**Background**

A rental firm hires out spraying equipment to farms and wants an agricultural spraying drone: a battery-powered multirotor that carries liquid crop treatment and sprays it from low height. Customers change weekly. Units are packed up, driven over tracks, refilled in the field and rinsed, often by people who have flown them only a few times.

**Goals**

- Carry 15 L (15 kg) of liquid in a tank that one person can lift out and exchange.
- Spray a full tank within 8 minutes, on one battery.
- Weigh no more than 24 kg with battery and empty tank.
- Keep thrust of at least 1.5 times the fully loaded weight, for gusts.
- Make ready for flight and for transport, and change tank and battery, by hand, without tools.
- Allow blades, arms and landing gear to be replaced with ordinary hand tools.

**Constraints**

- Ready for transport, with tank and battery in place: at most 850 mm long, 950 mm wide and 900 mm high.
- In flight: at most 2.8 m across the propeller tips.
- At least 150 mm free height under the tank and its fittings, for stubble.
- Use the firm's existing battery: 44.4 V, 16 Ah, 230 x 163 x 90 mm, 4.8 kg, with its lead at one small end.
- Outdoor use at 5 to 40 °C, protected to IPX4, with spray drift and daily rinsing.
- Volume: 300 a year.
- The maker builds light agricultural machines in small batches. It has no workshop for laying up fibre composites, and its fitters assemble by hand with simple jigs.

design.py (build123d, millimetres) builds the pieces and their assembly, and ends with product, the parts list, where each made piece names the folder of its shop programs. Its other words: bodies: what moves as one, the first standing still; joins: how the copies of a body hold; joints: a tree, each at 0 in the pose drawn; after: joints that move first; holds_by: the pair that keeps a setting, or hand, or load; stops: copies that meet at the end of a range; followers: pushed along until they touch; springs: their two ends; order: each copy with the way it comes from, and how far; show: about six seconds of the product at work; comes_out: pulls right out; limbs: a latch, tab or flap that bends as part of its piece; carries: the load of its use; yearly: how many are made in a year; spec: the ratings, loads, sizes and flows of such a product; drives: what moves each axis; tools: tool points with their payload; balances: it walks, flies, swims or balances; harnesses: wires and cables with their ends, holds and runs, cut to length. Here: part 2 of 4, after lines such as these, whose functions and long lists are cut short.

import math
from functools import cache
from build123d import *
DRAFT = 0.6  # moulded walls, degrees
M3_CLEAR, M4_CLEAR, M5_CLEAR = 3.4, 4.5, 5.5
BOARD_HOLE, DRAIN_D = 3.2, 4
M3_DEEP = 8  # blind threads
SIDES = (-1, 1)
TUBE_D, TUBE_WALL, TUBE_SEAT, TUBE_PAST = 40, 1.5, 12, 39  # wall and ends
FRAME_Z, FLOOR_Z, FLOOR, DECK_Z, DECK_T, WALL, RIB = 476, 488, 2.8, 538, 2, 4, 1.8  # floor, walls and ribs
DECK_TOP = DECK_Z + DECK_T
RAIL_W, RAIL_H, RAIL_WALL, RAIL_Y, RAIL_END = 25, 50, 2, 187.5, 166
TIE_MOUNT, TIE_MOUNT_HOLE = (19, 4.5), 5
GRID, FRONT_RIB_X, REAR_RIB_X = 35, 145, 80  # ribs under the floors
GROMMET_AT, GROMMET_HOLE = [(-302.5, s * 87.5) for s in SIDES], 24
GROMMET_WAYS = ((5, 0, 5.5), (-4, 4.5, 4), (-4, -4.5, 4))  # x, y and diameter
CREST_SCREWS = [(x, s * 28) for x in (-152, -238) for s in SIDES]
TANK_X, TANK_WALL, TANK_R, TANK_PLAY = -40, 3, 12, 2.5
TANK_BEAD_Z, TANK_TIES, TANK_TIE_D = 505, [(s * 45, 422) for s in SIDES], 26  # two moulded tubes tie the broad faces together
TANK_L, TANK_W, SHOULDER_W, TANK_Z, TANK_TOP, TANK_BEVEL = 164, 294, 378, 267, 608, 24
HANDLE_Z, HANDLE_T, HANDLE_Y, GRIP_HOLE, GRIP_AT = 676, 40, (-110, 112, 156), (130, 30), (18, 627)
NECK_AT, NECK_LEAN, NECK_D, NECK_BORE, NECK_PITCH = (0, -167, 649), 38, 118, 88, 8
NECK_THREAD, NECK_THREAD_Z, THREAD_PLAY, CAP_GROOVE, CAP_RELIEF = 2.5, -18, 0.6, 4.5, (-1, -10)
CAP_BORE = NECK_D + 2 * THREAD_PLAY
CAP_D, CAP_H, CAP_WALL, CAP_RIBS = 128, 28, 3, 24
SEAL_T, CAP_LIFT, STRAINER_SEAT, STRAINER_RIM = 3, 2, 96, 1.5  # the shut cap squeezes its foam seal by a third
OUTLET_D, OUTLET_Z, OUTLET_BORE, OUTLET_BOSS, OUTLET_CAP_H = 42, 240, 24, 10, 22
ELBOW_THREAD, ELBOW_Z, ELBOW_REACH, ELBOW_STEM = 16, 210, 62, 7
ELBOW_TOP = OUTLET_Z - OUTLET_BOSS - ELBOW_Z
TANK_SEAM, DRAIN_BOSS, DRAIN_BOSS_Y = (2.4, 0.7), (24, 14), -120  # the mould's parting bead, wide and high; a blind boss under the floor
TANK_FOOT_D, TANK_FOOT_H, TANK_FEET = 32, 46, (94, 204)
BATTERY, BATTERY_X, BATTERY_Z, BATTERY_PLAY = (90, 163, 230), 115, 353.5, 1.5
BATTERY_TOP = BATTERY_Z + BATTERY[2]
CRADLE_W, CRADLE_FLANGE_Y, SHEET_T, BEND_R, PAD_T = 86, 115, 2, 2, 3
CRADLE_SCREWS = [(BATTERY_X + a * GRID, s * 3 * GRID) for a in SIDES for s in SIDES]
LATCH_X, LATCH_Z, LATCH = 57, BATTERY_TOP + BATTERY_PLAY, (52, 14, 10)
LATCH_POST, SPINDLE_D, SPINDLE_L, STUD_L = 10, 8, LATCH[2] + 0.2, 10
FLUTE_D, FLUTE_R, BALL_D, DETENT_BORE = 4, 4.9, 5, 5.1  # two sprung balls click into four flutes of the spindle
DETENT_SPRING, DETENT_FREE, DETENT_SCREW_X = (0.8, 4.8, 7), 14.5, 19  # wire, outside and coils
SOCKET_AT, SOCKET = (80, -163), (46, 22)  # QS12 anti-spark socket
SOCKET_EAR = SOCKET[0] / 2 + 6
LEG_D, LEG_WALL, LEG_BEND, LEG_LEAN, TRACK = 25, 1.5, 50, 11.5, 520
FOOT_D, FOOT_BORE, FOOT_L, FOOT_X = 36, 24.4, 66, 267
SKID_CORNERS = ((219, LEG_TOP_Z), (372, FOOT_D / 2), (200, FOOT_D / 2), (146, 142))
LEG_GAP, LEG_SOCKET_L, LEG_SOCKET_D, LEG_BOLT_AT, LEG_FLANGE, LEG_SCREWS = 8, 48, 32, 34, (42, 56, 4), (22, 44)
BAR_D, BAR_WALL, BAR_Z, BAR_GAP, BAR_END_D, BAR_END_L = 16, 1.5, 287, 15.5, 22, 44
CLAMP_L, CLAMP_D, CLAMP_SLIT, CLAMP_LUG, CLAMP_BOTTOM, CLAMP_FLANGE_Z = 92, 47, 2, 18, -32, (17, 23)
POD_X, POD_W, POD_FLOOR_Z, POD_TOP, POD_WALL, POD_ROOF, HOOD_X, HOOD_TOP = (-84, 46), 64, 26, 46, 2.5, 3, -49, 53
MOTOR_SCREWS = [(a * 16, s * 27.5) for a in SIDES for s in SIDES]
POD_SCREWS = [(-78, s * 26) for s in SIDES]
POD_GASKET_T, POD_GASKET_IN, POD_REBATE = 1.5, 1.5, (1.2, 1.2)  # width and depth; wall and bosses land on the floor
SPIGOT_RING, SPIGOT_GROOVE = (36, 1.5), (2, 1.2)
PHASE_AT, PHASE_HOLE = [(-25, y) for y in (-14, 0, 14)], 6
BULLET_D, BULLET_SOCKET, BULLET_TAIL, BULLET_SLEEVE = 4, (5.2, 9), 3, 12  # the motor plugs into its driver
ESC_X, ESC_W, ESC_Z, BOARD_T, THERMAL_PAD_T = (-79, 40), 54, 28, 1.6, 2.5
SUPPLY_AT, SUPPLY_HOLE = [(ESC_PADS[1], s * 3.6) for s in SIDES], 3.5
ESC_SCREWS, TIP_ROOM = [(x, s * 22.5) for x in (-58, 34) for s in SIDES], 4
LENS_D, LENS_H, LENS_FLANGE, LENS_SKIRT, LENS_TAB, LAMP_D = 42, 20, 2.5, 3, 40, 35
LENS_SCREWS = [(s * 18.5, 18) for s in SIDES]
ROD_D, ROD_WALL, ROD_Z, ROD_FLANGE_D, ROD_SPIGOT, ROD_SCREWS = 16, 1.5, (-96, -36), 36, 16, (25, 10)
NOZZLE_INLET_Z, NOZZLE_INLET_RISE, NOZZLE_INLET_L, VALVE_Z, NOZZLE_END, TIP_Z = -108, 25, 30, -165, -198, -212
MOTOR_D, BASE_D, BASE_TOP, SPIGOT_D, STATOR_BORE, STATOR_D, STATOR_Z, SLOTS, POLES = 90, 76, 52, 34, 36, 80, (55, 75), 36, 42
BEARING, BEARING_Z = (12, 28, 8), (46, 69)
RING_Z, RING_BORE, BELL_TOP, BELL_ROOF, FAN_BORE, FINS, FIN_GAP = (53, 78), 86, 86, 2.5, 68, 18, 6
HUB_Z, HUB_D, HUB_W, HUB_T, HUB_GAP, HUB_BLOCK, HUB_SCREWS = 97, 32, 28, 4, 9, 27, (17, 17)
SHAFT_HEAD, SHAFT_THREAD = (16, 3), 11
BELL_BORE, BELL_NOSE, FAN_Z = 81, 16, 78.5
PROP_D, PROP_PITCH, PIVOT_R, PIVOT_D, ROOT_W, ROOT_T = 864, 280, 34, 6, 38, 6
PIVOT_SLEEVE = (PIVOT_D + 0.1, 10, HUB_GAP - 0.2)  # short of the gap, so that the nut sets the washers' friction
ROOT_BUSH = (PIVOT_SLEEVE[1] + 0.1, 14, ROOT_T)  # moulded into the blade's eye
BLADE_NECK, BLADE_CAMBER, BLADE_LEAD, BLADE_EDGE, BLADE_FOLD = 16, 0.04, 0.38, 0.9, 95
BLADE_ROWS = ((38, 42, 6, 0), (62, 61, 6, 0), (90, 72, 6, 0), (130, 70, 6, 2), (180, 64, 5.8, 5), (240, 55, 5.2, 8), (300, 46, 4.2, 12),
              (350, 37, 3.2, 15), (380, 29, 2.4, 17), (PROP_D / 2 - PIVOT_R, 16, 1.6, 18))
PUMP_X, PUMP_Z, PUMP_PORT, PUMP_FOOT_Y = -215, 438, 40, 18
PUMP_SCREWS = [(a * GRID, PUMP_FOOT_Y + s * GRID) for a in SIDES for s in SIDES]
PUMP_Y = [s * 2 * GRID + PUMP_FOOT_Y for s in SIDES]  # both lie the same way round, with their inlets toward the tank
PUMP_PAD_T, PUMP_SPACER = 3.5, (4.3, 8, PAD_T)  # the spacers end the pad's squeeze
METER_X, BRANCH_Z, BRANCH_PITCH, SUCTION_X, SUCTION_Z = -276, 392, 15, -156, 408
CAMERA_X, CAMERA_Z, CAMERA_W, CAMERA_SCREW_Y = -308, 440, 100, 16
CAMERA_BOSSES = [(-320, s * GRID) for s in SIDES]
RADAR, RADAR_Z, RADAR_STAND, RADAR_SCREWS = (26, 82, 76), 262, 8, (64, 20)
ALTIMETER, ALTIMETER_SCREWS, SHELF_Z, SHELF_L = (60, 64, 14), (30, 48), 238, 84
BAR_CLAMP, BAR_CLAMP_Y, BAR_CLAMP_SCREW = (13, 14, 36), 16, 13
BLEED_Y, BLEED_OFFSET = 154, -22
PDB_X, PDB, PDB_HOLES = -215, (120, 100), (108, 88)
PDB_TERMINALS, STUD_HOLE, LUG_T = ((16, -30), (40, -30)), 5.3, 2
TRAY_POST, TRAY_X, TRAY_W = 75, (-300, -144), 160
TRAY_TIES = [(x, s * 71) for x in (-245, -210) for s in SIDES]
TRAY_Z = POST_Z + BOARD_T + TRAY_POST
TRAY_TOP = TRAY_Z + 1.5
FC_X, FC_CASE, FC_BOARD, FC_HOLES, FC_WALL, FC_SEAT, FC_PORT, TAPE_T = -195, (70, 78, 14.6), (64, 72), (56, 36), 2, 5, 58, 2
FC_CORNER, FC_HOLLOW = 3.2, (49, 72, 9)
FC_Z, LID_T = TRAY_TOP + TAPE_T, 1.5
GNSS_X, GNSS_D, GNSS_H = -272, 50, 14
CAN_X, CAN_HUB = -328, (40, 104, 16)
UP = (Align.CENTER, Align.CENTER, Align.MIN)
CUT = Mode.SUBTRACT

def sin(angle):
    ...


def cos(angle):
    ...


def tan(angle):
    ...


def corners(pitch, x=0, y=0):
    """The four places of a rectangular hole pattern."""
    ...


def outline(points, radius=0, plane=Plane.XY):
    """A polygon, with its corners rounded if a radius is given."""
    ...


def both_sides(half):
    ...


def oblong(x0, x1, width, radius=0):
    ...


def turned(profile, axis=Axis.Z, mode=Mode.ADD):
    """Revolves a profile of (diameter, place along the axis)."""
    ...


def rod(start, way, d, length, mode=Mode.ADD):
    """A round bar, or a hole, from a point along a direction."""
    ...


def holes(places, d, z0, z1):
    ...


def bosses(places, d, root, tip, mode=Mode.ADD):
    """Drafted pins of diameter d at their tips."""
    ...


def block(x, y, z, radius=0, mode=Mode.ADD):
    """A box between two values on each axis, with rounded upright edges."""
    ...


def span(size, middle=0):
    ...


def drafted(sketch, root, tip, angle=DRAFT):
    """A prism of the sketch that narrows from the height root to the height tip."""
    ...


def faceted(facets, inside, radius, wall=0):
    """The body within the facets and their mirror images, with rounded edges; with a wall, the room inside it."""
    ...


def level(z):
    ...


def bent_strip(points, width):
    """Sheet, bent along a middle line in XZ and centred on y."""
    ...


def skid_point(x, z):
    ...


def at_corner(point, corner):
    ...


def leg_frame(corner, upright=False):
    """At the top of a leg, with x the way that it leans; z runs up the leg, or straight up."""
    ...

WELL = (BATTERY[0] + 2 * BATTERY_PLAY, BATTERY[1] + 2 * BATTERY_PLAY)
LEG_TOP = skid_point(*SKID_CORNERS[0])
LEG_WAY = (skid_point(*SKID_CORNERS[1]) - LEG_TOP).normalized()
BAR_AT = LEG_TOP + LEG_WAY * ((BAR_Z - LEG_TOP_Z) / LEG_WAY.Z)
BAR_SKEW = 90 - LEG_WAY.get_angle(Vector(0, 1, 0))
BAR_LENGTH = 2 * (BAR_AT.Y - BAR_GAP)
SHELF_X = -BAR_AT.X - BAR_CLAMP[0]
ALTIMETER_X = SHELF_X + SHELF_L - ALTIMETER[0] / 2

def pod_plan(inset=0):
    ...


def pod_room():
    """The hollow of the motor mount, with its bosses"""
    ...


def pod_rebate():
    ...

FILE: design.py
def make_pod_gasket():
    """Lies in the rebate of the mount's wall, which squeezes it by a fifth"""
    with BuildPart() as part:
        with BuildSketch():
            add(offset(pod_room(), POD_REBATE[0] - 0.1, mode=Mode.PRIVATE))
            add(offset(pod_room(), -POD_GASKET_IN, mode=Mode.PRIVATE), mode=CUT)
        extrude(amount=POD_GASKET_T)
    return part.part


def hood_room():
    return oblong(POD_X[0] + POD_WALL, HOOD_X - POD_WALL, POD_W - 2 * POD_WALL - 18, 4.2)


def make_motor_mount():
    with BuildPart() as part:
        extrude(Pos(0, 0, POD_FLOOR_Z) * pod_plan(), HOOD_TOP - POD_FLOOR_Z)
        block((HOOD_X, POD_X[1]), span(POD_W), (POD_TOP, HOOD_TOP), mode=CUT)
        extrude(Pos(0, 0, POD_FLOOR_Z) * pod_room(), POD_TOP - POD_ROOF - POD_FLOOR_Z, mode=CUT)
        extrude(Pos(0, 0, POD_FLOOR_Z) * hood_room(), HOOD_TOP - POD_ROOF - POD_FLOOR_Z, mode=CUT)
        extrude(Pos(0, 0, POD_FLOOR_Z) * pod_rebate(), POD_REBATE[1], mode=CUT)
        holes([(0, 0)], SPIGOT_D, POD_FLOOR_Z, POD_TOP)
        add(Pos(0, 0, POD_TOP - SPIGOT_GROOVE[1]) * make_ring(SPIGOT_RING[0], SPIGOT_RING[0] + 2 * SPIGOT_GROOVE[0], SPIGOT_GROOVE[1]), mode=CUT)
        holes(PHASE_AT, PHASE_HOLE + 0.5, POD_FLOOR_Z, POD_TOP)
        holes(MOTOR_SCREWS, M4_CLEAR, POD_FLOOR_Z, POD_TOP)
        holes(POD_SCREWS, 3, POD_FLOOR_Z, POD_FLOOR_Z + M3_DEEP + 1)
    return part.part


def make_esc_board():
    with BuildPart() as part:
        with BuildSketch():
            add(oblong(*ESC_X, ESC_W, 3))
            with Locations(*[(0, s * ESC_W / 2) for s in SIDES]):
                RectangleRounded(50, 10, 2, mode=CUT)
            with Locations(*[(ESC_X[0], s * ESC_W / 2) for s in SIDES]):
                RectangleRounded(16, 16, 2, mode=CUT)
        extrude(amount=BOARD_T)
        holes(ESC_SCREWS, BOARD_HOLE, 0, BOARD_T)
        holes(PHASE_AT, BULLET_TAIL, 0, BOARD_T)
        holes(SUPPLY_AT, SUPPLY_HOLE, 0, BOARD_T)
    return part.part


def make_thermal_pad():
    with BuildPart() as part:
        block((-48, 2), span(42), (ESC_Z - THERMAL_PAD_T, ESC_Z))
    return part.part


def make_lead_grommet():
    """Under the mount's roof: grips the sleeves of the motor's pins, and keeps out the rain that runs through the motor"""
    with BuildPart() as part:
        block(span(12, PHASE_AT[0][0]), span(40), (0, PAD_T), 4)
        holes(PHASE_AT, PHASE_HOLE - 0.6, 0, PAD_T)
    return part.part


BULLET_Z = ESC_Z + BOARD_T


def make_phase_socket():
    """Soldered into the driver board"""
    d, height = BULLET_SOCKET
    with BuildPart() as part:
        turned([(0, -BOARD_T), (BULLET_TAIL - 0.1, -BOARD_T), (BULLET_TAIL - 0.1, 0), (d, 0), (d, height), (BULLET_D + 0.8, height), (BULLET_D, height - 0.6), (BULLET_D, 1), (0, 1)])
    return part.part


def make_phase_pin():
    tip = BULLET_Z + 1.5
    with BuildPart() as part:
        turned([(0, tip), (BULLET_D - 2, tip), (BULLET_D, tip + 1), (BULLET_D, BASE_TOP), (3, BASE_TOP), (3, STATOR_Z[0]), (0, STATOR_Z[0])])
    return part.part


def make_pin_sleeve():
    """Pressed into the base; it insulates a pin from base and mount"""
    seat = PHASE_HOLE + 0.1
    with BuildPart() as part:
        turned([(BULLET_D, 0), (seat, 0), (seat, 1 - BULLET_SLEEVE), (BULLET_D + 0.8, -BULLET_SLEEVE), (BULLET_D, -BULLET_SLEEVE)])
    return part.part


def make_lens_seal():
    """Foam between the tube's end and the lens, squeezed by a third"""
    return make_ring(LAMP_D - 1, TUBE_D, 1.5 * (CLAMP_L / 2 - LENS_SKIRT - TUBE_PAST))


def make_lamp_lens():
    with BuildPart() as part:
        with BuildSketch():
            Circle(CLAMP_D / 2 - 0.5)
            for point in LENS_SCREWS:
                SlotCenterPoint((point[0] / 2, point[1] / 2), point, 9)
            with Locations((0, -LENS_TAB / 2)):
                SlotOverall(LENS_TAB, 16, rotation=90)
        extrude(amount=LENS_FLANGE)
        turned([(0, LENS_H), (LENS_D - 4, LENS_H), (LENS_D, LENS_FLANGE), (TUBE_D - 0.3, 0), (TUBE_D - 0.5, -LENS_SKIRT), (0, -LENS_SKIRT)])
        fillet(part.edges().group_by(Axis.Z)[-1], 9)
        with BuildPart(mode=CUT) as room:
            turned([(0, LENS_H - 3), (LAMP_D - 3.6, LENS_H - 3), (LAMP_D - 2, 0), (LAMP_D + 0.2, 0), (LAMP_D + 0.4, -LENS_SKIRT), (0, -LENS_SKIRT)])
            fillet(room.edges().group_by(Axis.Z)[-1], 6)
        # a light guide that shows the lamp from below
        add([drafted(outline([(s * 3, -LENS_D / 2 + 3), (s * 5.4, -LENS_D / 2 + 3), (s * 5.4, -LENS_TAB + 3), (s * 3, -LENS_TAB + 3)]), 1, 14) for s in SIDES])
        holes(LENS_SCREWS, M3_CLEAR, 0, LENS_FLANGE)
    return part.part


def make_lamp_board():
    with BuildPart() as part:
        Cylinder(LAMP_D / 2, BOARD_T, align=UP)
    return part.part


# Motor

NECK_TOP = BEARING_Z[1] + BEARING[2]
BASE_UNDER = [(SPIGOT_D - 1.1, POD_TOP - 2.5), (SPIGOT_D - 0.1, POD_TOP - 2), (SPIGOT_D - 0.1, POD_TOP), (BASE_D - 1, POD_TOP), (BASE_D, POD_TOP + 0.5)]
BASE_OVER = [(STATOR_BORE - 1.05, NECK_TOP), (STATOR_BORE - 0.05, NECK_TOP - 0.5), (STATOR_BORE - 0.05, STATOR_Z[0]), (STATOR_BORE + 5, STATOR_Z[0]), (STATOR_BORE + 5, BASE_TOP),
             (BASE_D - 1, BASE_TOP), (BASE_D, BASE_TOP - 0.5)]
SEAT_D = BEARING[1] - 0.02  # N7
UPPER_SEAT = [(BEARING[1] + 1, NECK_TOP), (SEAT_D, NECK_TOP - 0.5), (SEAT_D, BEARING_Z[1]), (BEARING[1] - 4, BEARING_Z[1])]
LOWER_SEAT = [(BEARING[1] + 1, POD_TOP - 2.5), (SEAT_D, POD_TOP - 2), (SEAT_D, BEARING_Z[0] + BEARING[2]), (BEARING[1] - 4, BEARING_Z[0] + BEARING[2])]


def make_motor_base():
    with BuildPart() as part:
        turned([*BASE_UNDER, *BASE_OVER[::-1], *UPPER_SEAT, *LOWER_SEAT[::-1]])
        holes(MOTOR_SCREWS, 4, POD_TOP, BASE_TOP)
        holes(PHASE_AT, PHASE_HOLE, POD_TOP, BASE_TOP)
    return part.part


def make_stator():
    with BuildPart() as part:
        with BuildSketch(Plane.XY.offset(STATOR_Z[0])):
            Circle(STATOR_D / 2)
            with PolarLocations(STATOR_D / 2 - 4, SLOTS):
                Rectangle(11, 2, mode=CUT)
            Circle(STATOR_BORE / 2, mode=CUT)
        extrude(amount=STATOR_Z[1] - STATOR_Z[0])
        # end turns of the coils
        with BuildSketch(Plane.XY.offset(STATOR_Z[0] - 2)):
            with PolarLocations(STATOR_D / 2 - 5.5, SLOTS, start_angle=180 / SLOTS):
                Rectangle(7, 3)
        extrude(amount=STATOR_Z[1] - STATOR_Z[0] + 4)
    return part.part


def make_magnet_ring():
    with BuildPart() as part:
        turned([(RING_BORE, RING_Z[0]), (MOTOR_D, RING_Z[0]), (MOTOR_D, RING_Z[1]), (RING_BORE, RING_Z[1])])
        with BuildSketch(Plane.XY.offset(STATOR_Z[0])):
            with PolarLocations(STATOR_D / 2 + 0.5, POLES):
                Rectangle(3, 5, align=(Align.MIN, Align.CENTER))
        extrude(amount=STATOR_Z[1] - STATOR_Z[0])
    return part.part


BELL_OVER = [(HUB_D - 1, HUB_Z), (HUB_D, HUB_Z - 0.5), (HUB_D, BELL_TOP), (MOTOR_D - 2, BELL_TOP), (MOTOR_D, BELL_TOP - 1), (MOTOR_D, RING_Z[1])]
BELL_MOUTH = [(BEARING[0] + 1, HUB_Z), (BEARING[0], HUB_Z - 0.5)]
BELL_SPIGOT = [(RING_BORE - 0.7, RING_Z[1] - 2.5), (RING_BORE - 0.05, RING_Z[1] - 2.2), (RING_BORE - 0.05, RING_Z[1])]


def make_rotor_bell():
    """Its rim is a centrifugal fan that draws air through the winding."""
    roof, low = BELL_TOP - BELL_ROOF, BELL_SPIGOT[0][1]
    with BuildPart() as part:
        turned([*BELL_MOUTH[::-1], *BELL_OVER, *BELL_SPIGOT[::-1], (BELL_BORE, low), (BELL_BORE, FAN_Z), (FAN_BORE, FAN_Z), (FAN_BORE, roof),
                (BELL_NOSE, roof), (BELL_NOSE, NECK_TOP), (BEARING[0], NECK_TOP)])
        with Locations((0, 0, low)), PolarLocations(MOTOR_D / 2 - 5, FINS):
            Box(16, FIN_GAP, roof - low, align=UP, mode=CUT)
        holes(corners(HUB_SCREWS), 4, roof, HUB_Z)
    return part.part


SHAFT_END = BEARING_Z[0] + 0.4  # short of the lower bearing, so that its screw clamps inner rings, spacer and bell against its head
BEARING_SPACER = (BEARING[0] + 0.2, BELL_NOSE, BEARING_Z[1] - BEARING_Z[0] - BEARING[2])
SHAFT_PROFILE = [(BEARING[0] - 1, SHAFT_END), (BEARING[0] - 0.01, SHAFT_END + 0.5), (BEARING[0] - 0.01, NECK_TOP), (BEARING[0] + 0.04, NECK_TOP + 1), (BEARING[0] + 0.04, HUB_Z), (SHAFT_HEAD[0] - 0.05, HUB_Z)]
SHAFT_TOP = [(SHAFT_HEAD[0] - 0.85, HUB_Z + SHAFT_HEAD[1]), (SHAFT_HEAD[0] - 0.05, HUB_Z + SHAFT_HEAD[1] - 0.4)]


def make_motor_shaft():
    with BuildPart() as part:
        turned([(0, SHAFT_END), *SHAFT_PROFILE, *SHAFT_TOP[::-1], (0, HUB_Z + SHAFT_HEAD[1])])
        holes([(0, 0)], 5, BEARING_Z[0], BEARING_Z[0] + SHAFT_THREAD)
    return part.part


def make_bearing_spacer():
    return make_ring(*BEARING_SPACER)


@cache
def make_ring(bore, d, height):
    """Washers, spacers and the rings of a bearing."""
    with BuildPart() as part:
        Cylinder(d / 2, height, align=UP)
        holes([(0, 0)], bore, 0, height)
    return part.part


# Propeller

PIVOTS = [(s * PIVOT_R, 0) for s in SIDES]


def hub_plan():
    with BuildSketch() as plan:
        SlotCenterToCenter(2 * PIVOT_R, HUB_W)
    return plan.sketch


def make_propeller_hub():
    with BuildPart() as part:
        extrude(hub_plan(), HUB_T + HUB_GAP)
        for x, _ in PIVOTS:
            block(span(2 * PIVOT_R - HUB_BLOCK, x), span(2 * ROOT_W), (HUB_T, HUB_T + HUB_GAP), mode=CUT)
        holes([(0, 0)], SHAFT_HEAD[0], 0, HUB_T + HUB_GAP)
        holes(corners(HUB_SCREWS), M4_CLEAR, 0, HUB_T + HUB_GAP)
        holes(PIVOTS, PIVOT_D + 0.1, 0, HUB_T)
    return part.part


def make_hub_plate():
    with BuildPart() as part:
        extrude(hub_plan(), HUB_T)
        holes([(0, 0)], 10, 0, HUB_T)
        holes(corners(HUB_SCREWS), M4_CLEAR, 0, HUB_T)
        holes(PIVOTS, PIVOT_D + 0.1, 0, HUB_T)
    return part.part


def make_pivot_sleeve():
    return make_ring(*PIVOT_SLEEVE)


def make_root_bush():
    return make_ring(*ROOT_BUSH)


def blade_sections(hand):
    """For each station, from the leading to the trailing edge: a point of the mean line and the thickness there."""
    shares = (0, 0.04, 0.14, 0.3, 0.5, 0.75, 1)
    sections = [[(Vector(BLADE_NECK, hand * ROOT_W * (0.5 - u), 0), ROOT_T) for u in shares]]
    for x, chord, thickness, rise in BLADE_ROWS:
        blend = min(1, (x - BLADE_NECK) / 60)
        angle = blend * math.degrees(math.atan(PROP_PITCH / (2 * math.pi * (x + PIVOT_R))))
        points = []
        for u in shares:
            along, camber = chord * (BLADE_LEAD - u), blend * BLADE_CAMBER * chord * (4 * u * (1 - u) - 1)
            full = 3.08 * math.sqrt(u) * (1 - u) ** 1.5
            edge = BLADE_EDGE + 4 * (1 - blend)
            points.append((Vector(x, hand * along * cos(angle), rise + along * sin(angle) + camber), edge + (thickness - edge) * full))
        sections.append(points)
    return sections, shares


def make_blade(hand):
    sections, shares = blade_sections(hand)
    wires = []
    for section in sections:
        upper, lower = ([point + Vector(0, 0, s * t / 2) for point, t in section] for s in (1, -1))
        wires.append(Wire([Edge.make_spline(upper, parameters=shares), Edge.make_line(upper[-1], lower[-1]), Edge.make_spline(lower, parameters=shares), Edge.make_line(lower[0], upper[0])]))
    with BuildPart() as part:
        with BuildSketch():
            Circle(ROOT_W / 2)
            Rectangle(BLADE_NECK, ROOT_W, align=(Align.MIN, Align.CENTER))
            Circle(ROOT_BUSH[1] / 2, mode=CUT)
            split(bisect_by=Plane.YZ.offset(0.3 - ROOT_W / 2))  # flat at the gate: the melt's fronts meet on the eye's unloaded side
        extrude(amount=ROOT_T / 2, both=True)
        loft([Face(wire) for wire in wires])
    return part.part


def make_blade_cw():
    return make_blade(-1)


def make_blade_ccw():
    return make_blade(1)


# Drop rod and nozzle

FLANGE_PROFILE = [(ROD_D - 2 * ROD_WALL - 1.2, ROD_Z[1] - ROD_SPIGOT), (ROD_D - 2 * ROD_WALL - 0.2, ROD_Z[1] - ROD_SPIGOT + 0.5), (ROD_D - 2 * ROD_WALL - 0.2, ROD_Z[1]),
                  (ROD_FLANGE_D - 1, ROD_Z[1]), (ROD_FLANGE_D, ROD_Z[1] + 0.5), (ROD_FLANGE_D, CLAMP_BOTTOM)]
INLET_WAY = Vector(cos(NOZZLE_INLET_RISE), 0, sin(NOZZLE_INLET_RISE))


def make_rod_flange():
    with BuildPart() as part:
        turned([(0, ROD_Z[1] - ROD_SPIGOT), *FLANGE_PROFILE, (0, CLAMP_BOTTOM)])
        holes(corners(ROD_SCREWS), M3_CLEAR, ROD_Z[1], CLAMP_BOTTOM)
    return part.part


def make_drop_rod():
    return make_ring(ROD_D - 2 * ROD_WALL, ROD_D, ROD_Z[1] - ROD_Z[0])


def make_nozzle_body():
    top, spigot = ROD_Z[0], ROD_D - 2 * ROD_WALL - 0.2
    with BuildPart() as part:
        turned([(0, top + ROD_SPIGOT), (spigot, top + ROD_SPIGOT), (spigot, top), (31, top), (31, top - 4), (20, top - 4), (20, top - 28), (16, top - 32), (16, NOZZLE_END), (0, NOZZLE_END)])
        for z in (top - 16, top - 24):
            rod((0, 0, z), (0, 0, 1), 26, 3)
        rod((0, 0, NOZZLE_INLET_Z), INLET_WAY, 14, NOZZLE_INLET_L)
        # anti-drip valve with its ribbed cap
        turned([(0, -17), (9, -17), (12, -8), (20, -4), (20, 12), (29, 12), (29, 28), (24, 31), (0, 31)], Axis((0, 0, VALVE_Z), (1, 0, 0)))
        with Locations(Plane((20, 0, VALVE_Z), z_dir=(1, 0, 0))), PolarLocations(14.5, 8):
            Box(3, 3, 14)
        rod((0, 0, NOZZLE_INLET_Z), INLET_WAY, 5, NOZZLE_INLET_L, CUT)
        holes([(0, 0)], 6, NOZZLE_END, NOZZLE_INLET_Z + 4)
    return part.part


def make_nozzle_cap():
    top = NOZZLE_END + 17
    with BuildPart() as part:
        turned([(0, top), (21, top), (24, top - 6), (24, TIP_Z + 3), (0, TIP_Z + 3)])
        with Locations((0, 0, TIP_Z + 3)), PolarLocations(13, 4, start_angle=45):
            Box(6, 4, 18, align=UP)
        holes([(0, 0)], 16, NOZZLE_END - 3, top)
        holes([(0, 0)], 11, TIP_Z, top)
    return part.part


def make_spray_tip():
    with BuildPart() as part:
        turned([(6, NOZZLE_END), (15, NOZZLE_END), (15, NOZZLE_END - 3), (10.8, NOZZLE_END - 3), (10.8, TIP_Z + 1), (9, TIP_Z), (1.2, TIP_Z), (1.2, TIP_Z + 3), (6, TIP_Z + 6)])
        extrude(outline([(-0.8, TIP_Z), (0.8, TIP_Z), (0, TIP_Z + 2)], plane=Plane.YZ), 6, both=True, mode=CUT)
    return part.part


# Landing gear

def skid_path():
    """The corners of the right skid, from the top of its rear leg to the top of its front leg."""
    half = [LEG_TOP + LEG_WAY * LEG_GAP, *[skid_point(x, z) for x, z in SKID_CORNERS[1:]]]
    return half + [at_corner(p, (-1, 1)) for p in reversed(half)]


def skid_holes():
    """Middle, direction and diameter of each cross hole."""
    frames = [leg_frame((end, 1)) * Pos(0, 0, -LEG_BOLT_AT) for end in SIDES]
    return [(f.position, f.x_axis.direction, M4_CLEAR) for f in frames] + [(at_corner(BAR_AT, (end, 1)), Vector(0, 1, 0), M5_CLEAR) for end in SIDES]


def make_skid():
    with BuildPart() as part:
        with BuildLine() as line:
            FilletPolyline(*skid_path(), radius=LEG_BEND)
        with BuildSketch(Plane(skid_path()[0], z_dir=LEG_WAY)):
            Circle(LEG_D / 2)
            Circle(LEG_D / 2 - LEG_WALL, mode=CUT)
        sweep(path=line.wire())
        for middle, way, d in skid_holes():
            rod(middle - way * LEG_D, way, d, 2 * LEG_D, CUT)
    return part.part


LEG_SEAT = Plane(leg_frame((1, 1)).inverse() * leg_frame((1, 1), True))  # the flange's face, seen from the leg


def leg_socket_blank():
    length, width, t = LEG_FLANGE
    with BuildPart() as flange:
        add(drafted(oblong(*span(length), width + 0.4, 6), 12, -16))
        split(bisect_by=LEG_SEAT.offset(-t))
    with BuildPart() as part:
        add(flange.part)
        bosses([(0, 0)], LEG_SOCKET_D, 12, -LEG_SOCKET_L)
        split(bisect_by=LEG_SEAT, keep=Keep.BOTTOM)
        bosses([(0, 0)], LEG_D + 0.1, -LEG_SOCKET_L, -LEG_GAP, CUT)
        bosses([(0, 0)], LEG_D - 2, 12, -LEG_GAP, CUT)
    return part.part


def make_leg_socket():
    with BuildPart() as part:
        add(leg_socket_blank())
        rod((-LEG_SOCKET_D, 0, -LEG_BOLT_AT), (1, 0, 0), M4_CLEAR, 2 * LEG_SOCKET_D, CUT)
        for place in corners(LEG_SCREWS):
            rod(LEG_SEAT.from_local_coords(place), -LEG_SEAT.z_dir, M4_CLEAR, LEG_FLANGE[2], CUT)
    return part.part


def make_skid_foot():
    grooves = [(FOOT_D - deep, z + dz) for z in range(-20, 21, 10) for deep, dz in ((0, -2), (3, -1), (3, 1), (0, 2))]
    with BuildPart() as part:
        turned([(FOOT_BORE, -FOOT_L / 2), (FOOT_D - 5, -FOOT_L / 2), (FOOT_D, 4 - FOOT_L / 2), *grooves, (FOOT_D, FOOT_L / 2 - 4), (FOOT_D - 5, FOOT_L / 2), (FOOT_BORE, FOOT_L / 2)], Axis.X)
    return part.part


def make_crossbar():
    return make_ring(BAR_D - 2 * BAR_WALL, BAR_D, BAR_LENGTH)


def make_crossbar_end():
    """A saddle between leg and crossbar: z along the bar, from the leg's axis."""
    with BuildPart() as part:
        bosses([(0, 0)], BAR_END_D, BAR_END_L, 9.5)
        bosses([(0, 0)], BAR_D + 0.1, BAR_END_L, BAR_GAP, CUT)
        way = Vector(cos(BAR_SKEW), 0, sin(BAR_SKEW))
        rod(way * -LEG_D, way, LEG_D, 2 * LEG_D, CUT)
        holes([(0, 0)], M5_CLEAR, 0, BAR_GAP)
    return part.part


# Tank

NECK = Plane(NECK_AT, (1, 0, 0), (0, -sin(NECK_LEAN), cos(NECK_LEAN)))


def tank_body(width, z0, z1, wall):
    """A box with bevelled upright corners, drafted toward both ends."""
    x, y, lean = TANK_L / 2, width / 2, TANK_L / 2 * tan(1)
    facets = [level(z0), level(z1)]
    for end in SIDES:
        facets += [((end * x, 0, 0), (end * x, 1, 0), (end * x, 0, 1)), ((0, y, 0), (end * x, y - lean, 0), (0, y, 1)),
                   ((end * x, y - TANK_BEVEL, 0), (end * (x - TANK_BEVEL), y, 0), (end * x, y - TANK_BEVEL, 1))]
    return faceted(facets, (0, 0, (z0 + z1) / 2), TANK_R, wall)


@cache
def tank_form(wall=0):
    """The tank's outside; with a wall, the room in it."""
    with BuildPart() as grip:
        with BuildSketch(Plane.YZ):
            add(outline([(HANDLE_Y[0], TANK_TOP - 40), (HANDLE_Y[2] + 20, TANK_TOP - 40), (HANDLE_Y[1], HANDLE_Z), (HANDLE_Y[0] + 22, HANDLE_Z), (HANDLE_Y[0] - 16, HANDLE_Z - 30)], 16))
            if wall:
                offset(amount=-wall)
            with Locations(GRIP_AT):
                SlotOverall(GRIP_HOLE[0] + 2 * wall, GRIP_HOLE[1] + 2 * wall, mode=CUT)
        extrude(amount=HANDLE_T / 2 - wall, both=True)
        fillet([e for e in grip.edges() if abs(e.center().X) > 1], 9 - wall)
    with BuildPart() as neck:
        with Locations(Plane(NECK.origin - NECK.z_dir * wall, z_dir=-NECK.z_dir)):
            Cone(NECK_D / 2 - wall, NECK_D / 2 + 0.5 - wall, 130 - 2 * wall, align=UP)
        fillet(neck.edges().sort_by(Axis.Z)[-1], 6 - wall)
        split(bisect_by=Plane.XY.offset(DECK_TOP + 20))
    with BuildPart() as outlet:
        turned([(0, OUTLET_Z + wall), (OUTLET_D - 2 * wall, OUTLET_Z + wall), (OUTLET_D - 2 * wall, TANK_Z - 3 + 0.4 * wall), (OUTLET_D + 20 - 2 * wall, TANK_Z + 7 + 0.4 * wall), (0, TANK_Z + 10)])
        fillet(outlet.edges().group_by(Axis.Z)[0], 5 - wall)
    with BuildPart() as boss:
        bosses([(0, DRAIN_BOSS_Y)], DRAIN_BOSS[0] - 2 * wall, TANK_Z + 6, TANK_Z - DRAIN_BOSS[1] + wall)
        fillet(boss.edges().group_by(Axis.Z)[0], 5 - wall)
    ledge = drafted(oblong(TANK_L / 2 - 13 - wall, TANK_L, 70 + 2 * wall, 8 + wall), BATTERY_TOP - wall, TANK_TOP + 1, -3)
    bead = drafted(oblong(*span(200 + 0.6 * wall), 30 + 0.6 * wall, 14), wall, wall + 4, 55)
    waist, flare = TANK_TIE_D + 2 * wall, 5 + 0.4 * wall
    mouth, face = waist + TANK_L * tan(2), TANK_L / 2 + 1
    half_tie = [(mouth, face - flare), (mouth + 2 * flare, face), (0, face)]
    with BuildPart() as form:
        add([tank_body(TANK_W, TANK_Z, TANK_TOP - 20, wall), tank_body(SHOULDER_W, DECK_TOP, TANK_TOP, wall)])
        if wall:
            # the melt rounds the inner edge of the shoulder
            x, y = TANK_L / 2 - TANK_R, TANK_W / 2 - 0.7
            half = [(-x, y - TANK_BEVEL + TANK_R - 1), (TANK_BEVEL - TANK_L / 2, y - 1), (0, y)]
            add(drafted(outline(both_sides(half + [(-a, b) for a, b in half[1::-1]])), DECK_TOP + wall + 0.5, DECK_TOP - 1, 45))
        add([grip.part, neck.part, outlet.part, boss.part])
        fillet([e for e in form.edges(Select.NEW) if e.center().Z > DECK_TOP + 20], 1.5 + wall)
        # a ledge for the latch and a bead on each broad face, and the ties between them
        add([Rot(0, 0, turn) * ledge.fillet(1 + wall, ledge.edges().group_by(Axis.Z)[0]) for turn in (0, 180)], mode=CUT)
        add([Plane((end * TANK_L / 2, 0, TANK_BEAD_Z), (0, 1, 0), (-end, 0, 0)) * bead for end in SIDES], mode=CUT)
        for y, z in TANK_TIES:
            turned([*[(d, -x) for d, x in reversed(half_tie)], (waist, 0), *half_tie], Axis((0, y, z), (1, 0, 0)), CUT)
    return form.part


def helix_bar(profile, start, angle):
    """A length of the filler's right-handed thread, from the angle start; the profile is (radius, height) at the angle 0."""
    section = outline(profile, plane=Plane.XZ).wire()
    return Solid.make_loft([Pos(0, 0, NECK_PITCH * a / 360) * Rot(0, 0, a) * section for a in range(start, start + angle + 1, 10)])


THREAD_START = 100  # the neck's one turn has a gap at each side, for the mould's parting
THREAD_Z = NECK_THREAD_Z - NECK_PITCH * THREAD_START / 360


def tank_outside():
    root, crest = NECK_D / 2 - 0.4, NECK_D / 2 + NECK_THREAD
    profile = [(root, THREAD_Z - 2), (root, THREAD_Z + 2), (crest, THREAD_Z + 1.3), (crest, THREAD_Z - 1.3)]
    (wide, high), low, top = TANK_SEAM, TANK_Z + TANK_R, DECK_TOP + 1
    seam = outline([(-wide / 2 - high, TANK_W / 2 - 1), (wide / 2 + high, TANK_W / 2 - 1), (wide / 2 - high, TANK_W / 2 + high), (high - wide / 2, TANK_W / 2 + high)], plane=Plane.XY.offset(low))
    seams = [Rot(0, 0, turn) * Solid.extrude(seam.face(), (0, 0, top - low)) for turn in (0, 180)]
    return tank_form() + seams + [NECK * helix_bar(profile, THREAD_START + half, 160) for half in (0, 180)]


def make_tank():
    with BuildPart() as part:
        add(tank_outside())
        add(tank_form(TANK_WALL), mode=CUT)
        rod(NECK.origin, -NECK.z_dir, NECK_BORE, 2 * TANK_WALL, CUT)
        rod(NECK.origin, -NECK.z_dir, STRAINER_SEAT, STRAINER_RIM, CUT)  # the strainer lies sunk, so that the seal bears on the neck itself
        holes([(0, 0)], OUTLET_BORE, OUTLET_Z, OUTLET_Z + 2 * TANK_WALL)
    return part.part


def ribbed_cap(bore, d, height, ribs):
    """A cap whose inner face lies on z = 0 and whose ribbed skirt hangs below it."""
    lean = 2 * height * tan(1)
    with BuildPart() as cap:
        turned([(0, 0), (0, CAP_WALL), (d, CAP_WALL), (d + lean, CAP_WALL - height), (bore + lean * DRAFT, CAP_WALL - height), (bore, 0)])
        fillet(cap.edges().group_by(Axis.Z)[-1], 3)
        with PolarLocations(0, ribs):
            add(drafted(oblong(d / 2 - 1, d / 2 + 2, 3), CAP_WALL - height, -1, 1))
    return cap.part


CAP_ROOT_D = CAP_BORE + 2 * NECK_THREAD
CAP_FLANK_Z = THREAD_Z - CAP_LIFT - 1.8  # the groove's lower flank, which draws on the neck's thread


def tank_cap_blank():
    mouth = CAP_WALL - CAP_H
    with BuildPart() as part:
        add(ribbed_cap(CAP_BORE, CAP_D, CAP_H, CAP_RIBS))
        turned([(CAP_D - 20, CAP_WALL), (CAP_D - 19, CAP_WALL + 2), (CAP_D - 15, CAP_WALL + 2), (CAP_D - 14, CAP_WALL)])
        holes([(0, 0)], 6, 0, CAP_WALL)
        turned([(0, mouth), (CAP_ROOT_D + 0.6, mouth), (CAP_BORE, mouth + NECK_THREAD), (0, mouth + NECK_THREAD)], mode=CUT)  # lead-in of the thread
    return part.part

def make_tank_cap():
    inner, root, low, high = CAP_BORE / 2 - 1, CAP_ROOT_D / 2, CAP_FLANK_Z, CAP_FLANK_Z + CAP_GROOVE
    with BuildPart() as part:
        add(tank_cap_blank())
        holes([(0, 0)], CAP_ROOT_D + 0.4, *CAP_RELIEF)
        add(helix_bar([(inner, low), (root, low), (root, high), (inner, high)], -270, 910), mode=CUT)
    return part.part


def make_vent_valve():
    """The duckbill in its stem lets air in as the tank empties; it is drawn open"""
    with BuildPart() as part:
        turned([(1.5, CAP_WALL + 2), (12, CAP_WALL + 1.5), (14, CAP_WALL), (6.1, CAP_WALL), (6.1, 0), (8, 0), (4, -4), (1.5, -4)])
    return part.part


STRAINER_DEPTH = 26


def make_strainer():
    d, wall, floor = NECK_BORE - 1, 1.6, -STRAINER_DEPTH
    with BuildPart() as part:
        turned([(0, floor), (d - 14, floor), (d, 0), (STRAINER_SEAT - 1, 0), (STRAINER_SEAT - 1, STRAINER_RIM), (d - 2 * wall + 1, STRAINER_RIM), (d - 13 - 2 * wall, floor + wall), (0, floor + wall)])
        with Locations((0, 0, floor)), GridLocations(5, 26, 10, 2):
            Box(2, 22, wall, align=UP, mode=CUT)
    return part.part


def make_cap_seal():
    """Wider than the cap's bore, so that it stays behind the thread"""
    return make_ring(STRAINER_SEAT - 2, CAP_BORE + 1, SEAL_T)


def outlet_cap_blank():
    with BuildPart() as part:
        add(ribbed_cap(OUTLET_D, OUTLET_D + 2 * CAP_WALL, OUTLET_CAP_H, 12))
        bosses([(0, 0)], ELBOW_THREAD + 6, CAP_WALL, OUTLET_BOSS)
        bosses([(0, 0)], ELBOW_THREAD - 2, OUTLET_BOSS, 0, CUT)
    return part.part


def make_outlet_cap():
    """Spin-welded over the tank's sump, by its ribs."""
    with BuildPart() as part:
        add(outlet_cap_blank())
        holes([(0, 0)], ELBOW_THREAD, 0, OUTLET_BOSS)
    return part.part


def make_tank_foot():
    d, h, wall = TANK_FOOT_D, TANK_FOOT_H, 3
    with BuildPart() as part:
        turned([(0, -h), (d - 2, -h), (d, 0), (d - 2 * wall, 0), (d - 2 - 2 * wall, wall - h), (0, wall - h)])
        fillet(part.edges().group_by(Axis.Z)[0], 3)
    return part.part


FLUTE_EDGE = (SPINDLE_D ** 2 - FLUTE_D ** 2 + 4 * FLUTE_R ** 2) / (8 * FLUTE_R)
BALL_X = FLUTE_EDGE + math.sqrt(BALL_D ** 2 / 4 - SPINDLE_D ** 2 / 4 + FLUTE_EDGE ** 2)  # where a ball lies on a flute's two edges
BALL_LIFT = (SPINDLE_D + BALL_D) / 2 - BALL_X
SPRING_X = BALL_X + math.sqrt(BALL_D ** 2 / 4 - (DETENT_SPRING[1] / 2 - DETENT_SPRING[0]) ** 2)
DETENT_THREAD = 9
POST_SPINDLE = [(4, SPINDLE_L + STUD_L), (5, SPINDLE_L + STUD_L - 0.5), (5, SPINDLE_L + 2), (3.8, SPINDLE_L + 2), (3.8, SPINDLE_L), (SPINDLE_D - 0.05, SPINDLE_L), (SPINDLE_D - 0.05, 0)]
POST_THREAD = 12


def make_latch():
    """A turn button that keeps both the tank and the battery down, and clicks in shut and open"""
    length, width, height = LATCH
    with BuildPart() as part:
        with BuildSketch():
            SlotOverall(length, width)
            Circle(SPINDLE_D / 2, mode=CUT)
        extrude(amount=height)
        rod((-length / 2, 0, height / 2), (1, 0, 0), DETENT_BORE, length, CUT)
        for s in SIDES:
            rod((s * length / 2, 0, height / 2), (-s, 0, 0), 6, DETENT_THREAD, CUT)
    return part.part


def make_latch_post():
    """Stands on the rear housing's floor, in a square hole of the deck; z from the latch's underside"""
    foot = FLOOR_Z - LATCH_Z
    with BuildPart() as part:
        block(span(LATCH_POST), span(LATCH_POST), (foot, 0))
        turned([(0, SPINDLE_L + STUD_L), *POST_SPINDLE, (0, 0)])
        with PolarLocations(FLUTE_R, 4):
            Cylinder(FLUTE_D / 2, SPINDLE_L, align=UP, mode=CUT)
        holes([(0, 0)], 5, foot, foot + POST_THREAD)
    return part.part


def make_detent_spring():
    wire, outside, _ = DETENT_SPRING
    return make_ring(outside - 2 * wire, outside, DETENT_SCREW_X - SPRING_X)


def make_detent_ball():
    with BuildPart() as part:
        Sphere(BALL_D / 2)
    return part.part


# Battery

CRADLE_LINE = [(s * y, z) for s in SIDES for y, z in ((CRADLE_FLANGE_Y, FRAME_Z - SHEET_T / 2), (WELL[1] / 2 + SHEET_T / 2, FRAME_Z - SHEET_T / 2),
                                                      (WELL[1] / 2 + SHEET_T / 2, BATTERY_Z - PAD_T - SHEET_T / 2))[::-s]]


def make_battery_cradle():
    with BuildPart() as part:
        add(bent_strip(CRADLE_LINE, CRADLE_W))
        holes([(y, x - BATTERY_X) for x, y in CRADLE_SCREWS], M4_CLEAR, FRAME_Z - SHEET_T, FRAME_Z)
    return part.part


def make_battery_pad():
    with BuildPart() as part:
        block(span(CRADLE_W - 6), span(BATTERY[1] - 13), (0, PAD_T), 5)
    return part.part


BATTERY_LEAD_AT = (-22, -58)


def make_battery():
    length, width, height = BATTERY
    with BuildPart() as part:
        block(span(length), span(width), (0, height), 8)
        for s in SIDES:
            with Locations((s * length / 2, 0, height / 2 - 8)), GridLocations(0, 26, 1, 5):
                Box(2, 16, height - 60, mode=CUT)
        with BuildSketch(Plane.YZ.offset(6)):
            with Locations((0, height)):
                RectangleRounded(116, 60, 16)
                RectangleRounded(96, 44, 9, mode=CUT)
        extrude(amount=18)
        block(span(30, BATTERY_LEAD_AT[0]), span(18, BATTERY_LEAD_AT[1]), (height, height + 8), 6)
    return part.part


def make_battery_socket():
    with BuildPart() as part:
        block(span(SOCKET[0]), span(SOCKET[1]), (-8, 12), 3)
        block(span(SOCKET[0] + 20), span(SOCKET[1] + 2), (0, 3), 3)
        block(span(SOCKET[0] - 4), span(SOCKET[1] - 4), (2, 12), 2, CUT)
        holes([(s * SOCKET_EAR, 0) for s in SIDES], M3_CLEAR, 0, 3)
    return part.part


def make_battery_plug():
    with BuildPart() as part:
        block(span(SOCKET[0] - 4), span(SOCKET[1] - 4), (2, 12), 2)
        block(span(SOCKET[0]), span(SOCKET[1]), (12, 44), 3)
    return part.part


# Pumps and plumbing

def make_pump():
    """Head, crankcase and stator of a diaphragm pump: y along its shaft, the inlet toward -x and the outlet toward +x."""
    foot = FRAME_Z - PAD_T - PUMP_Z
    with BuildPart() as part:
        with BuildSketch(Plane.XZ.offset(24)):
            RectangleRounded(56, 58, 10)
        extrude(amount=-50)
        rod((0, 26, 0), (0, 1, 0), 54, 26)
        block(span(30), (-20, 50), (20, foot - 2))
        block(span(2 * GRID + 12), (PUMP_SCREWS[0][1] - 6, PUMP_SCREWS[1][1] + 6), (foot - 3, foot), 5)
        for x, z in corners((40, 42)):
            rod((x, -24, z), (0, -1, 0), 6, 2)
        rod((-PUMP_PORT, 0, 0), (1, 0, 0), 19, 2 * PUMP_PORT)
        rod((-PUMP_PORT, 0, 0), (1, 0, 0), 8, 2 * PUMP_PORT, CUT)
        for s in SIDES:
            rod((s * PUMP_PORT, 0, 0), (-s, 0, 0), 12, 12, CUT)
        rod((0, 12, 0), (0, 1, 0), 8.1, 40, CUT)
        holes(PUMP_SCREWS, M4_CLEAR, foot - 3, foot)
    return part.part


def make_pump_rotor():
    with BuildPart() as part:
        turned([(0, 12), (8, 12), (8, 52.5), (50, 52.5), (50, 76), (44, 80), (0, 80)], Axis.Y)
        with Locations(Plane((0, 80, 0), z_dir=(0, 1, 0))), PolarLocations(14, 6):
            Cylinder(4, 6, mode=CUT)
    return part.part


def make_pump_pad():
    with BuildPart() as part:
        block(span(2 * GRID + 14), (PUMP_SCREWS[0][1] - 7, PUMP_SCREWS[1][1] + 7), (0, PUMP_PAD_T), 5)
        holes(PUMP_SCREWS, PUMP_SPACER[1] + 0.2, 0, PUMP_PAD_T)
    return part.part


METER_DROP = 18


def make_flow_meter():
    """Its stem plugs into the pump's outlet; the liquid leaves downward."""
    reach = PUMP_X - PUMP_PORT - METER_X
    with BuildPart() as part:
        turned([(0, 13), (28, 13), (30, 11), (30, -11), (18, -13), (18, -METER_DROP), (0, -METER_DROP)])
        turned([(0, 0), (18, 0), (18, reach), (12, reach), (12, reach + 12), (0, reach + 12)], Axis.X)
        rod((0, 0, 0), (1, 0, 0), 7, reach + 12, CUT)
        holes([(0, 0)], 8, -METER_DROP, 5)
        holes([(0, 0)], 12, -METER_DROP, 10 - METER_DROP)
    return part.part


BRANCH_TOP = PUMP_Z - METER_DROP - BRANCH_Z
REAR_MOUTHS, REAR_BLEED_Z = [(24, s * BRANCH_PITCH / 2, 6) for s in SIDES], -12


def make_front_manifold():
    """Push-in manifold: a 12 mm stem above, three 8 mm mouths below."""
    with BuildPart() as part:
        with BuildSketch(Plane.XY.offset(10)):
            SlotCenterToCenter(2 * BRANCH_PITCH, 16)
        extrude(amount=BRANCH_TOP - 10)
        rod((0, 0, BRANCH_TOP), (0, 0, 1), 12, 10)
        with GridLocations(BRANCH_PITCH, 0, 3, 1):
            Cylinder(7, 10, align=UP)
            Cylinder(2.5, 20, align=UP, mode=CUT)
        block(span(2 * BRANCH_PITCH + 6), span(9), (16, 22), mode=CUT)
        holes([(0, 0)], 8, 20, BRANCH_TOP + 10)
    return part.part


def make_rear_manifold():
    """Push-in elbow: a 12 mm stem above, two 8 mm mouths toward the tail and one below."""
    with BuildPart() as part:
        block(span(18), span(2 * BRANCH_PITCH + 2), (-2, 14), 3)
        turned([(0, 14), (17, 14), (17, BRANCH_TOP), (12, BRANCH_TOP), (12, BRANCH_TOP + 10), (0, BRANCH_TOP + 10)])
        for mouth in REAR_MOUTHS:
            rod(mouth, (-1, 0, 0), 14, mouth[0])
            rod(mouth, (-1, 0, 0), 5, mouth[0], CUT)
        rod((0, 0, REAR_BLEED_Z), (0, 0, 1), 14, -REAR_BLEED_Z)
        holes([(0, 0)], 5, REAR_BLEED_Z, 6)
        block(span(9), span(BRANCH_PITCH + 6), (3, 9), mode=CUT)
        holes([(0, 0)], 8, 6, BRANCH_TOP + 10)
    return part.part


def make_suction_branch():
    """Push-in tee with a stem elbow into each pump's inlet."""
    reach, half = SUCTION_X - PUMP_X - PUMP_PORT, (PUMP_Y[1] - PUMP_Y[0]) / 2
    with BuildPart() as part:
        rod((0, -half - 11, 0), (0, 1, 0), 21, 2 * half + 22)
        rod((0, 0, 0), (0, 0, -1), 19, PUMP_Z - SUCTION_Z)
        for s in SIDES:
            turned([(0, 0), (18, 0), (18, reach), (12, reach), (12, reach + 12), (0, reach + 12)], Axis((0, s * half, 0), (-1, 0, 0)))
            rod((0, s * half, 0), (-1, 0, 0), 8, reach + 12, CUT)
        rod((0, -half - 6, 0), (0, 1, 0), 12, 2 * half + 12, CUT)
        holes([(0, 0)], 9, SUCTION_Z - PUMP_Z, 0)
        block(span(10), span(1), (SUCTION_Z - PUMP_Z, SUCTION_Z - PUMP_Z + 2))
    return part.part


def make_outlet_socket():
    """The tank's half of the quick coupling. It shuts when the elbow is pulled, and ends above the tank's feet."""
    low, top = ELBOW_TOP - ELBOW_STEM, ELBOW_TOP
    with BuildPart() as part:
        turned([(13, low), (22, low), (22, top), (ELBOW_THREAD, top), (ELBOW_THREAD, top + 9), (10, top + 9), (10, top), (13, top)])
    return part.part


def make_outlet_elbow():
    """The hose's half of the quick coupling."""
    low, top = ELBOW_TOP - ELBOW_STEM, ELBOW_TOP
    with BuildPart() as part:
        turned([(0, -10), (17, -10), (21, -7), (21, low), (13, low), (13, top), (0, top)])
        turned([(0, 0), (17, 0), (17, 30), (21, 30), (21, 48), (18, 48), (18, ELBOW_REACH), (0, ELBOW_REACH)], Axis((0, 0, 0), (-1, 0, 0)))
        holes([(0, 0)], 10, -5, top)
        rod((0, 0, 0), (-1, 0, 0), 9, ELBOW_REACH, CUT)
        block((-ELBOW_REACH, 2 - ELBOW_REACH), span(1), span(10))
    return part.part


BLEED_TOP = -14


def make_bleed_valve():
    """Hangs from the crossbar by its own clip. It is drawn shut, in one piece with its handle, and its clip as a closed ring"""
    with BuildPart() as part:
        rod((0, -4, 0), (0, 1, 0), BAR_D + 5, 8)
        extrude(outline([(-4, -8), (-8, -4), (BLEED_OFFSET + 4, -20), (BLEED_OFFSET + 4, -28)], plane=Plane.XZ), 3, both=True)
        turned([(0, BLEED_TOP), (14, BLEED_TOP), (14, -28), (20, -30), (20, -48), (13, -50), (11, -66), (0, -66)], Axis((BLEED_OFFSET, 0, 0), (0, 0, 1)))
        rod((BLEED_OFFSET, 0, -39), (0, 1, 0), 10, 18)
        block(span(26, BLEED_OFFSET), (16, 22), span(6, -39))
        rod((0, -4, 0), (0, 1, 0), BAR_D, 8, CUT)
        holes([(BLEED_OFFSET, 0)], 5, BLEED_TOP, -34)
    return part.part


# Sensors

CAMERA_LINE = [(CAMERA_BOSSES[0][0] - 10, FRAME_Z - SHEET_T / 2), (CAMERA_X + SHEET_T / 2, FRAME_Z - SHEET_T / 2), (CAMERA_X + SHEET_T / 2, CAMERA_Z - 10)]
RADAR_LINE = [(SHELF_X + SHELF_L, SHELF_Z + SHEET_T / 2), (SHELF_X - SHEET_T / 2, SHELF_Z + SHEET_T / 2), (SHELF_X - SHEET_T / 2, BAR_Z + 20)]
BRACKET_W, SHELF_W = 84, 76
BAR_CLAMP_HOLES = corners((2 * BAR_CLAMP_Y, 2 * BAR_CLAMP_SCREW), 0, BAR_Z)


def make_camera_bracket():
    with BuildPart() as part:
        add(bent_strip(CAMERA_LINE, BRACKET_W))
        holes(CAMERA_BOSSES, M4_CLEAR, FRAME_Z - SHEET_T, FRAME_Z)
        for s in SIDES:
            rod((CAMERA_X, s * CAMERA_SCREW_Y, CAMERA_Z), (1, 0, 0), M3_CLEAR, SHEET_T, CUT)
    return part.part


def make_camera():
    """A camera between two floodlamps; it looks along -x."""
    with BuildPart() as part:
        with BuildSketch(Plane.YZ):
            SlotOverall(CAMERA_W, 32)
            with Locations((0, -6)):
                RectangleRounded(40, 48, 8)
        extrude(amount=-16)
        for y, z, d in ((-35, 0, 26), (35, 0, 26), (0, -10, 24)):
            turned([(0, 16), (d, 16), (d, 22), (d - 4, 22), (d - 8, 19), (0, 20)], Axis((0, y, z), (-1, 0, 0)))
        for s in SIDES:
            rod((0, s * CAMERA_SCREW_Y, 0), (-1, 0, 0), 3, 8, CUT)
    return part.part


def make_radar_bracket():
    with BuildPart() as part:
        add(bent_strip(RADAR_LINE, SHELF_W))
        holes(corners(ALTIMETER_SCREWS, ALTIMETER_X), M3_CLEAR, SHELF_Z, SHELF_Z + SHEET_T)
        for places, d in ((corners(RADAR_SCREWS, 0, RADAR_Z), M3_CLEAR), (BAR_CLAMP_HOLES, M4_CLEAR)):
            for y, z in places:
                rod((SHELF_X, y, z), (-1, 0, 0), d, SHEET_T, CUT)
    return part.part


def make_obstacle_radar():
    with BuildPart() as part:
        with BuildSketch(Plane.YZ.offset(-RADAR_STAND)):
            RectangleRounded(*RADAR[1:], 8)
        extrude(amount=-RADAR[0])
        fillet(part.edges().group_by(Axis.X)[0], 4)
        for y, z in corners(RADAR_SCREWS):
            rod((0, y, z), (-1, 0, 0), 9, RADAR_STAND)
            rod((0, y, z), (-1, 0, 0), 3, 8, CUT)
    return part.part


def make_height_radar():
    with BuildPart() as part:
        block(span(ALTIMETER[0]), span(ALTIMETER[1]), (-ALTIMETER[2], 0), 7)
        fillet(part.edges().group_by(Axis.Z)[0], 3)
        holes(corners(ALTIMETER_SCREWS), 3, -8, 0)
    return part.part


def make_bar_clamp():
    """Half of a tube clamp for 16 mm."""
    with BuildPart() as part:
        block((0.4, BAR_CLAMP[0]), span(BAR_CLAMP[1]), span(BAR_CLAMP[2]))
        rod((0, -BAR_CLAMP[1], 0), (0, 1, 0), BAR_D, 2 * BAR_CLAMP[1], CUT)
        for s in SIDES:
            rod((0, 0, s * BAR_CLAMP_SCREW), (1, 0, 0), M4_CLEAR, BAR_CLAMP[0], CUT)
    return part.part


# Avionics

def make_power_board():
    with BuildPart() as part:
        block(span(PDB[0]), span(PDB[1]), (0, BOARD_T), 4)
        holes(corners(PDB_HOLES), BOARD_HOLE, 0, BOARD_T)
        holes(PDB_TERMINALS, STUD_HOLE, 0, BOARD_T)
    return part.part


def make_stud():
    """Its knurl broaches into the board from below; a nut draws the battery's lug and its spacer onto the copper above."""
    with BuildPart() as part:
        turned([(0, -1), (8, -1), (8, 0), (STUD_HOLE, 0), (STUD_HOLE, BOARD_T), (5, BOARD_T), (5, 14), (0, 14)])
    return part.part


def make_tray():
    with BuildPart() as part:
        block(TRAY_X, span(TRAY_W), (0, TRAY_TOP - TRAY_Z), 12)
        holes(corners(PDB_HOLES, PDB_X) + CREST_SCREWS, M3_CLEAR, 0, SHEET_T)
        with BuildSketch():
            with Locations(*TRAY_TIES), GridLocations(10, 0, 2, 1):
                SlotOverall(7, 3, rotation=90)
        extrude(amount=SHEET_T, mode=CUT)
    return part.part


def make_controller_case():
    length, width, height = FC_CASE
    with BuildPart() as part:
        block(span(length), span(width), (0, height), 5)
        block(span(length - 2 * FC_WALL), span(width - 2 * FC_WALL), (FC_SEAT, height), FC_CORNER, CUT)
        block(span(FC_HOLLOW[0]), span(FC_HOLLOW[1]), (FC_WALL, FC_SEAT), FC_HOLLOW[2], CUT)
        block(span(FC_PORT), span(width), (FC_SEAT, height), mode=CUT)
        holes(corners(FC_HOLES), 3, 0, FC_SEAT)
    return part.part


def make_controller_board():
    with BuildPart() as part:
        block(span(FC_BOARD[0]), span(FC_BOARD[1]), (0, BOARD_T), 3)
        holes(corners(FC_HOLES), BOARD_HOLE, 0, BOARD_T)
    return part.part


def make_controller_lid():
    with BuildPart() as part:
        block(span(FC_CASE[0]), span(FC_CASE[1]), (0, LID_T), 5)
        holes(corners(FC_HOLES), M3_CLEAR, 0, LID_T)
    return part.part


def make_box(length, width, height, radius=4):
    """Cased units and the foam tape under them."""
    with BuildPart() as part:
        block(span(length), span(width), (0, height), radius)
    return part.part


def make_damping_pad():
    return make_box(48, 66, TAPE_T)


CAN_PORTS = [(x, y) for x in (-9, 9) for y in (-39, -13, 13, 39)]


def make_can_hub():
    with BuildPart() as part:
        add(make_box(*CAN_HUB))
        with Locations(*[(x, y, CAN_HUB[2]) for x, y in CAN_PORTS]):
            Box(7, 5, 7, mode=CUT)
    return part.part


def make_satellite_antenna():
    with BuildPart() as part:
        Cylinder(GNSS_D / 2, GNSS_H, align=UP)
        fillet(part.edges().group_by(Axis.Z)[-1], 6)
    return part.part


def make_tie_mount(peg=0):
    """The bundle lies along x on its bridge. It is stuck on, or snapped into a hole by its split peg."""
    size, height = TIE_MOUNT
    with BuildPart() as part:
        block(span(size), span(size), (0, 1.2), 2)
        block(span(9), span(6), (0, height))
        block(span(6), span(6), (1.2, height - 1), mode=CUT)
        if peg:
            neck, barb = TIE_MOUNT_HOLE - 0.1, -RAIL_WALL - 0.1
            turned([(0, 0), (neck, 0), (neck, barb), (TIE_MOUNT_HOLE + 0.8, barb), (TIE_MOUNT_HOLE - 1.5, -peg), (0, -peg)])
            block(span(2.4), span(size), (0, -peg), mode=CUT)
    return part.part


def make_grommet():
    """Closes round three leads; the slits by which it goes onto them aren't drawn"""
    with BuildPart() as part:
        turned([(0, 1.5), (27, 1.5), (28, 0), (GROMMET_HOLE, 0), (GROMMET_HOLE, -FLOOR), (28, -FLOOR), (27, -FLOOR - 1.5), (0, -FLOOR - 1.5)])
        for x, y, d in GROMMET_WAYS:
            holes([(x, y)], d, -FLOOR - 1.5, 1.5)
    return part.part


# Standard parts

def key_socket(across, top, depth):
    extrude(outline([(across / 2 / cos(30) * cos(a), across / 2 / cos(30) * sin(a)) for a in range(0, 360, 60)], plane=Plane.XY.offset(top)), -depth, mode=CUT)


def hexagon(across, height):
    extrude(outline([(across / 2 / cos(30) * cos(a), across / 2 / cos(30) * sin(a)) for a in range(0, 360, 60)]), height)


@cache
def make_cap_screw(d, length):
    """ISO 4762"""
    head, key = {3: (5.5, 2.5), 4: (7, 3), 5: (8.5, 4)}[d]
    with BuildPart() as part:
        turned([(0, d), (0.9 * head, d), (head, 0.9 * d), (head, 0), (d, 0), (d, 0.12 * d - length), (0.76 * d, -length), (0, -length)])
        key_socket(key, d, 0.55 * d)
    return part.part


@cache
def make_button_screw(d, length):
    """ISO 7380"""
    head, key = {3: (5.7, 2), 4: (7.6, 2.5), 5: (9.5, 3), 6: (10.5, 4)}[d]
    with BuildPart() as part:
        turned([(0, 0.55 * d), (0.5 * head, 0.55 * d), (0.9 * head, 0.22 * d), (head, 0.08 * d), (head, 0), (d, 0), (d, 0.12 * d - length), (0.76 * d, -length), (0, -length)])
        key_socket(key, 0.55 * d, 0.35 * d)
    return part.part


@cache
def make_lock_nut(d):
    """ISO 10511"""
    across, body, height = {3: (5.5, 2.4, 4), 4: (7, 3.2, 5), 5: (8, 4.7, 6.2), 6: (10, 5.2, 7)}[d]
    with BuildPart() as part:
        hexagon(across, body)
        turned([(0, body), (0.94 * across, body), (0.8 * across, height), (0, height)])
        holes([(0, 0)], d, 0, height)
    return part.part
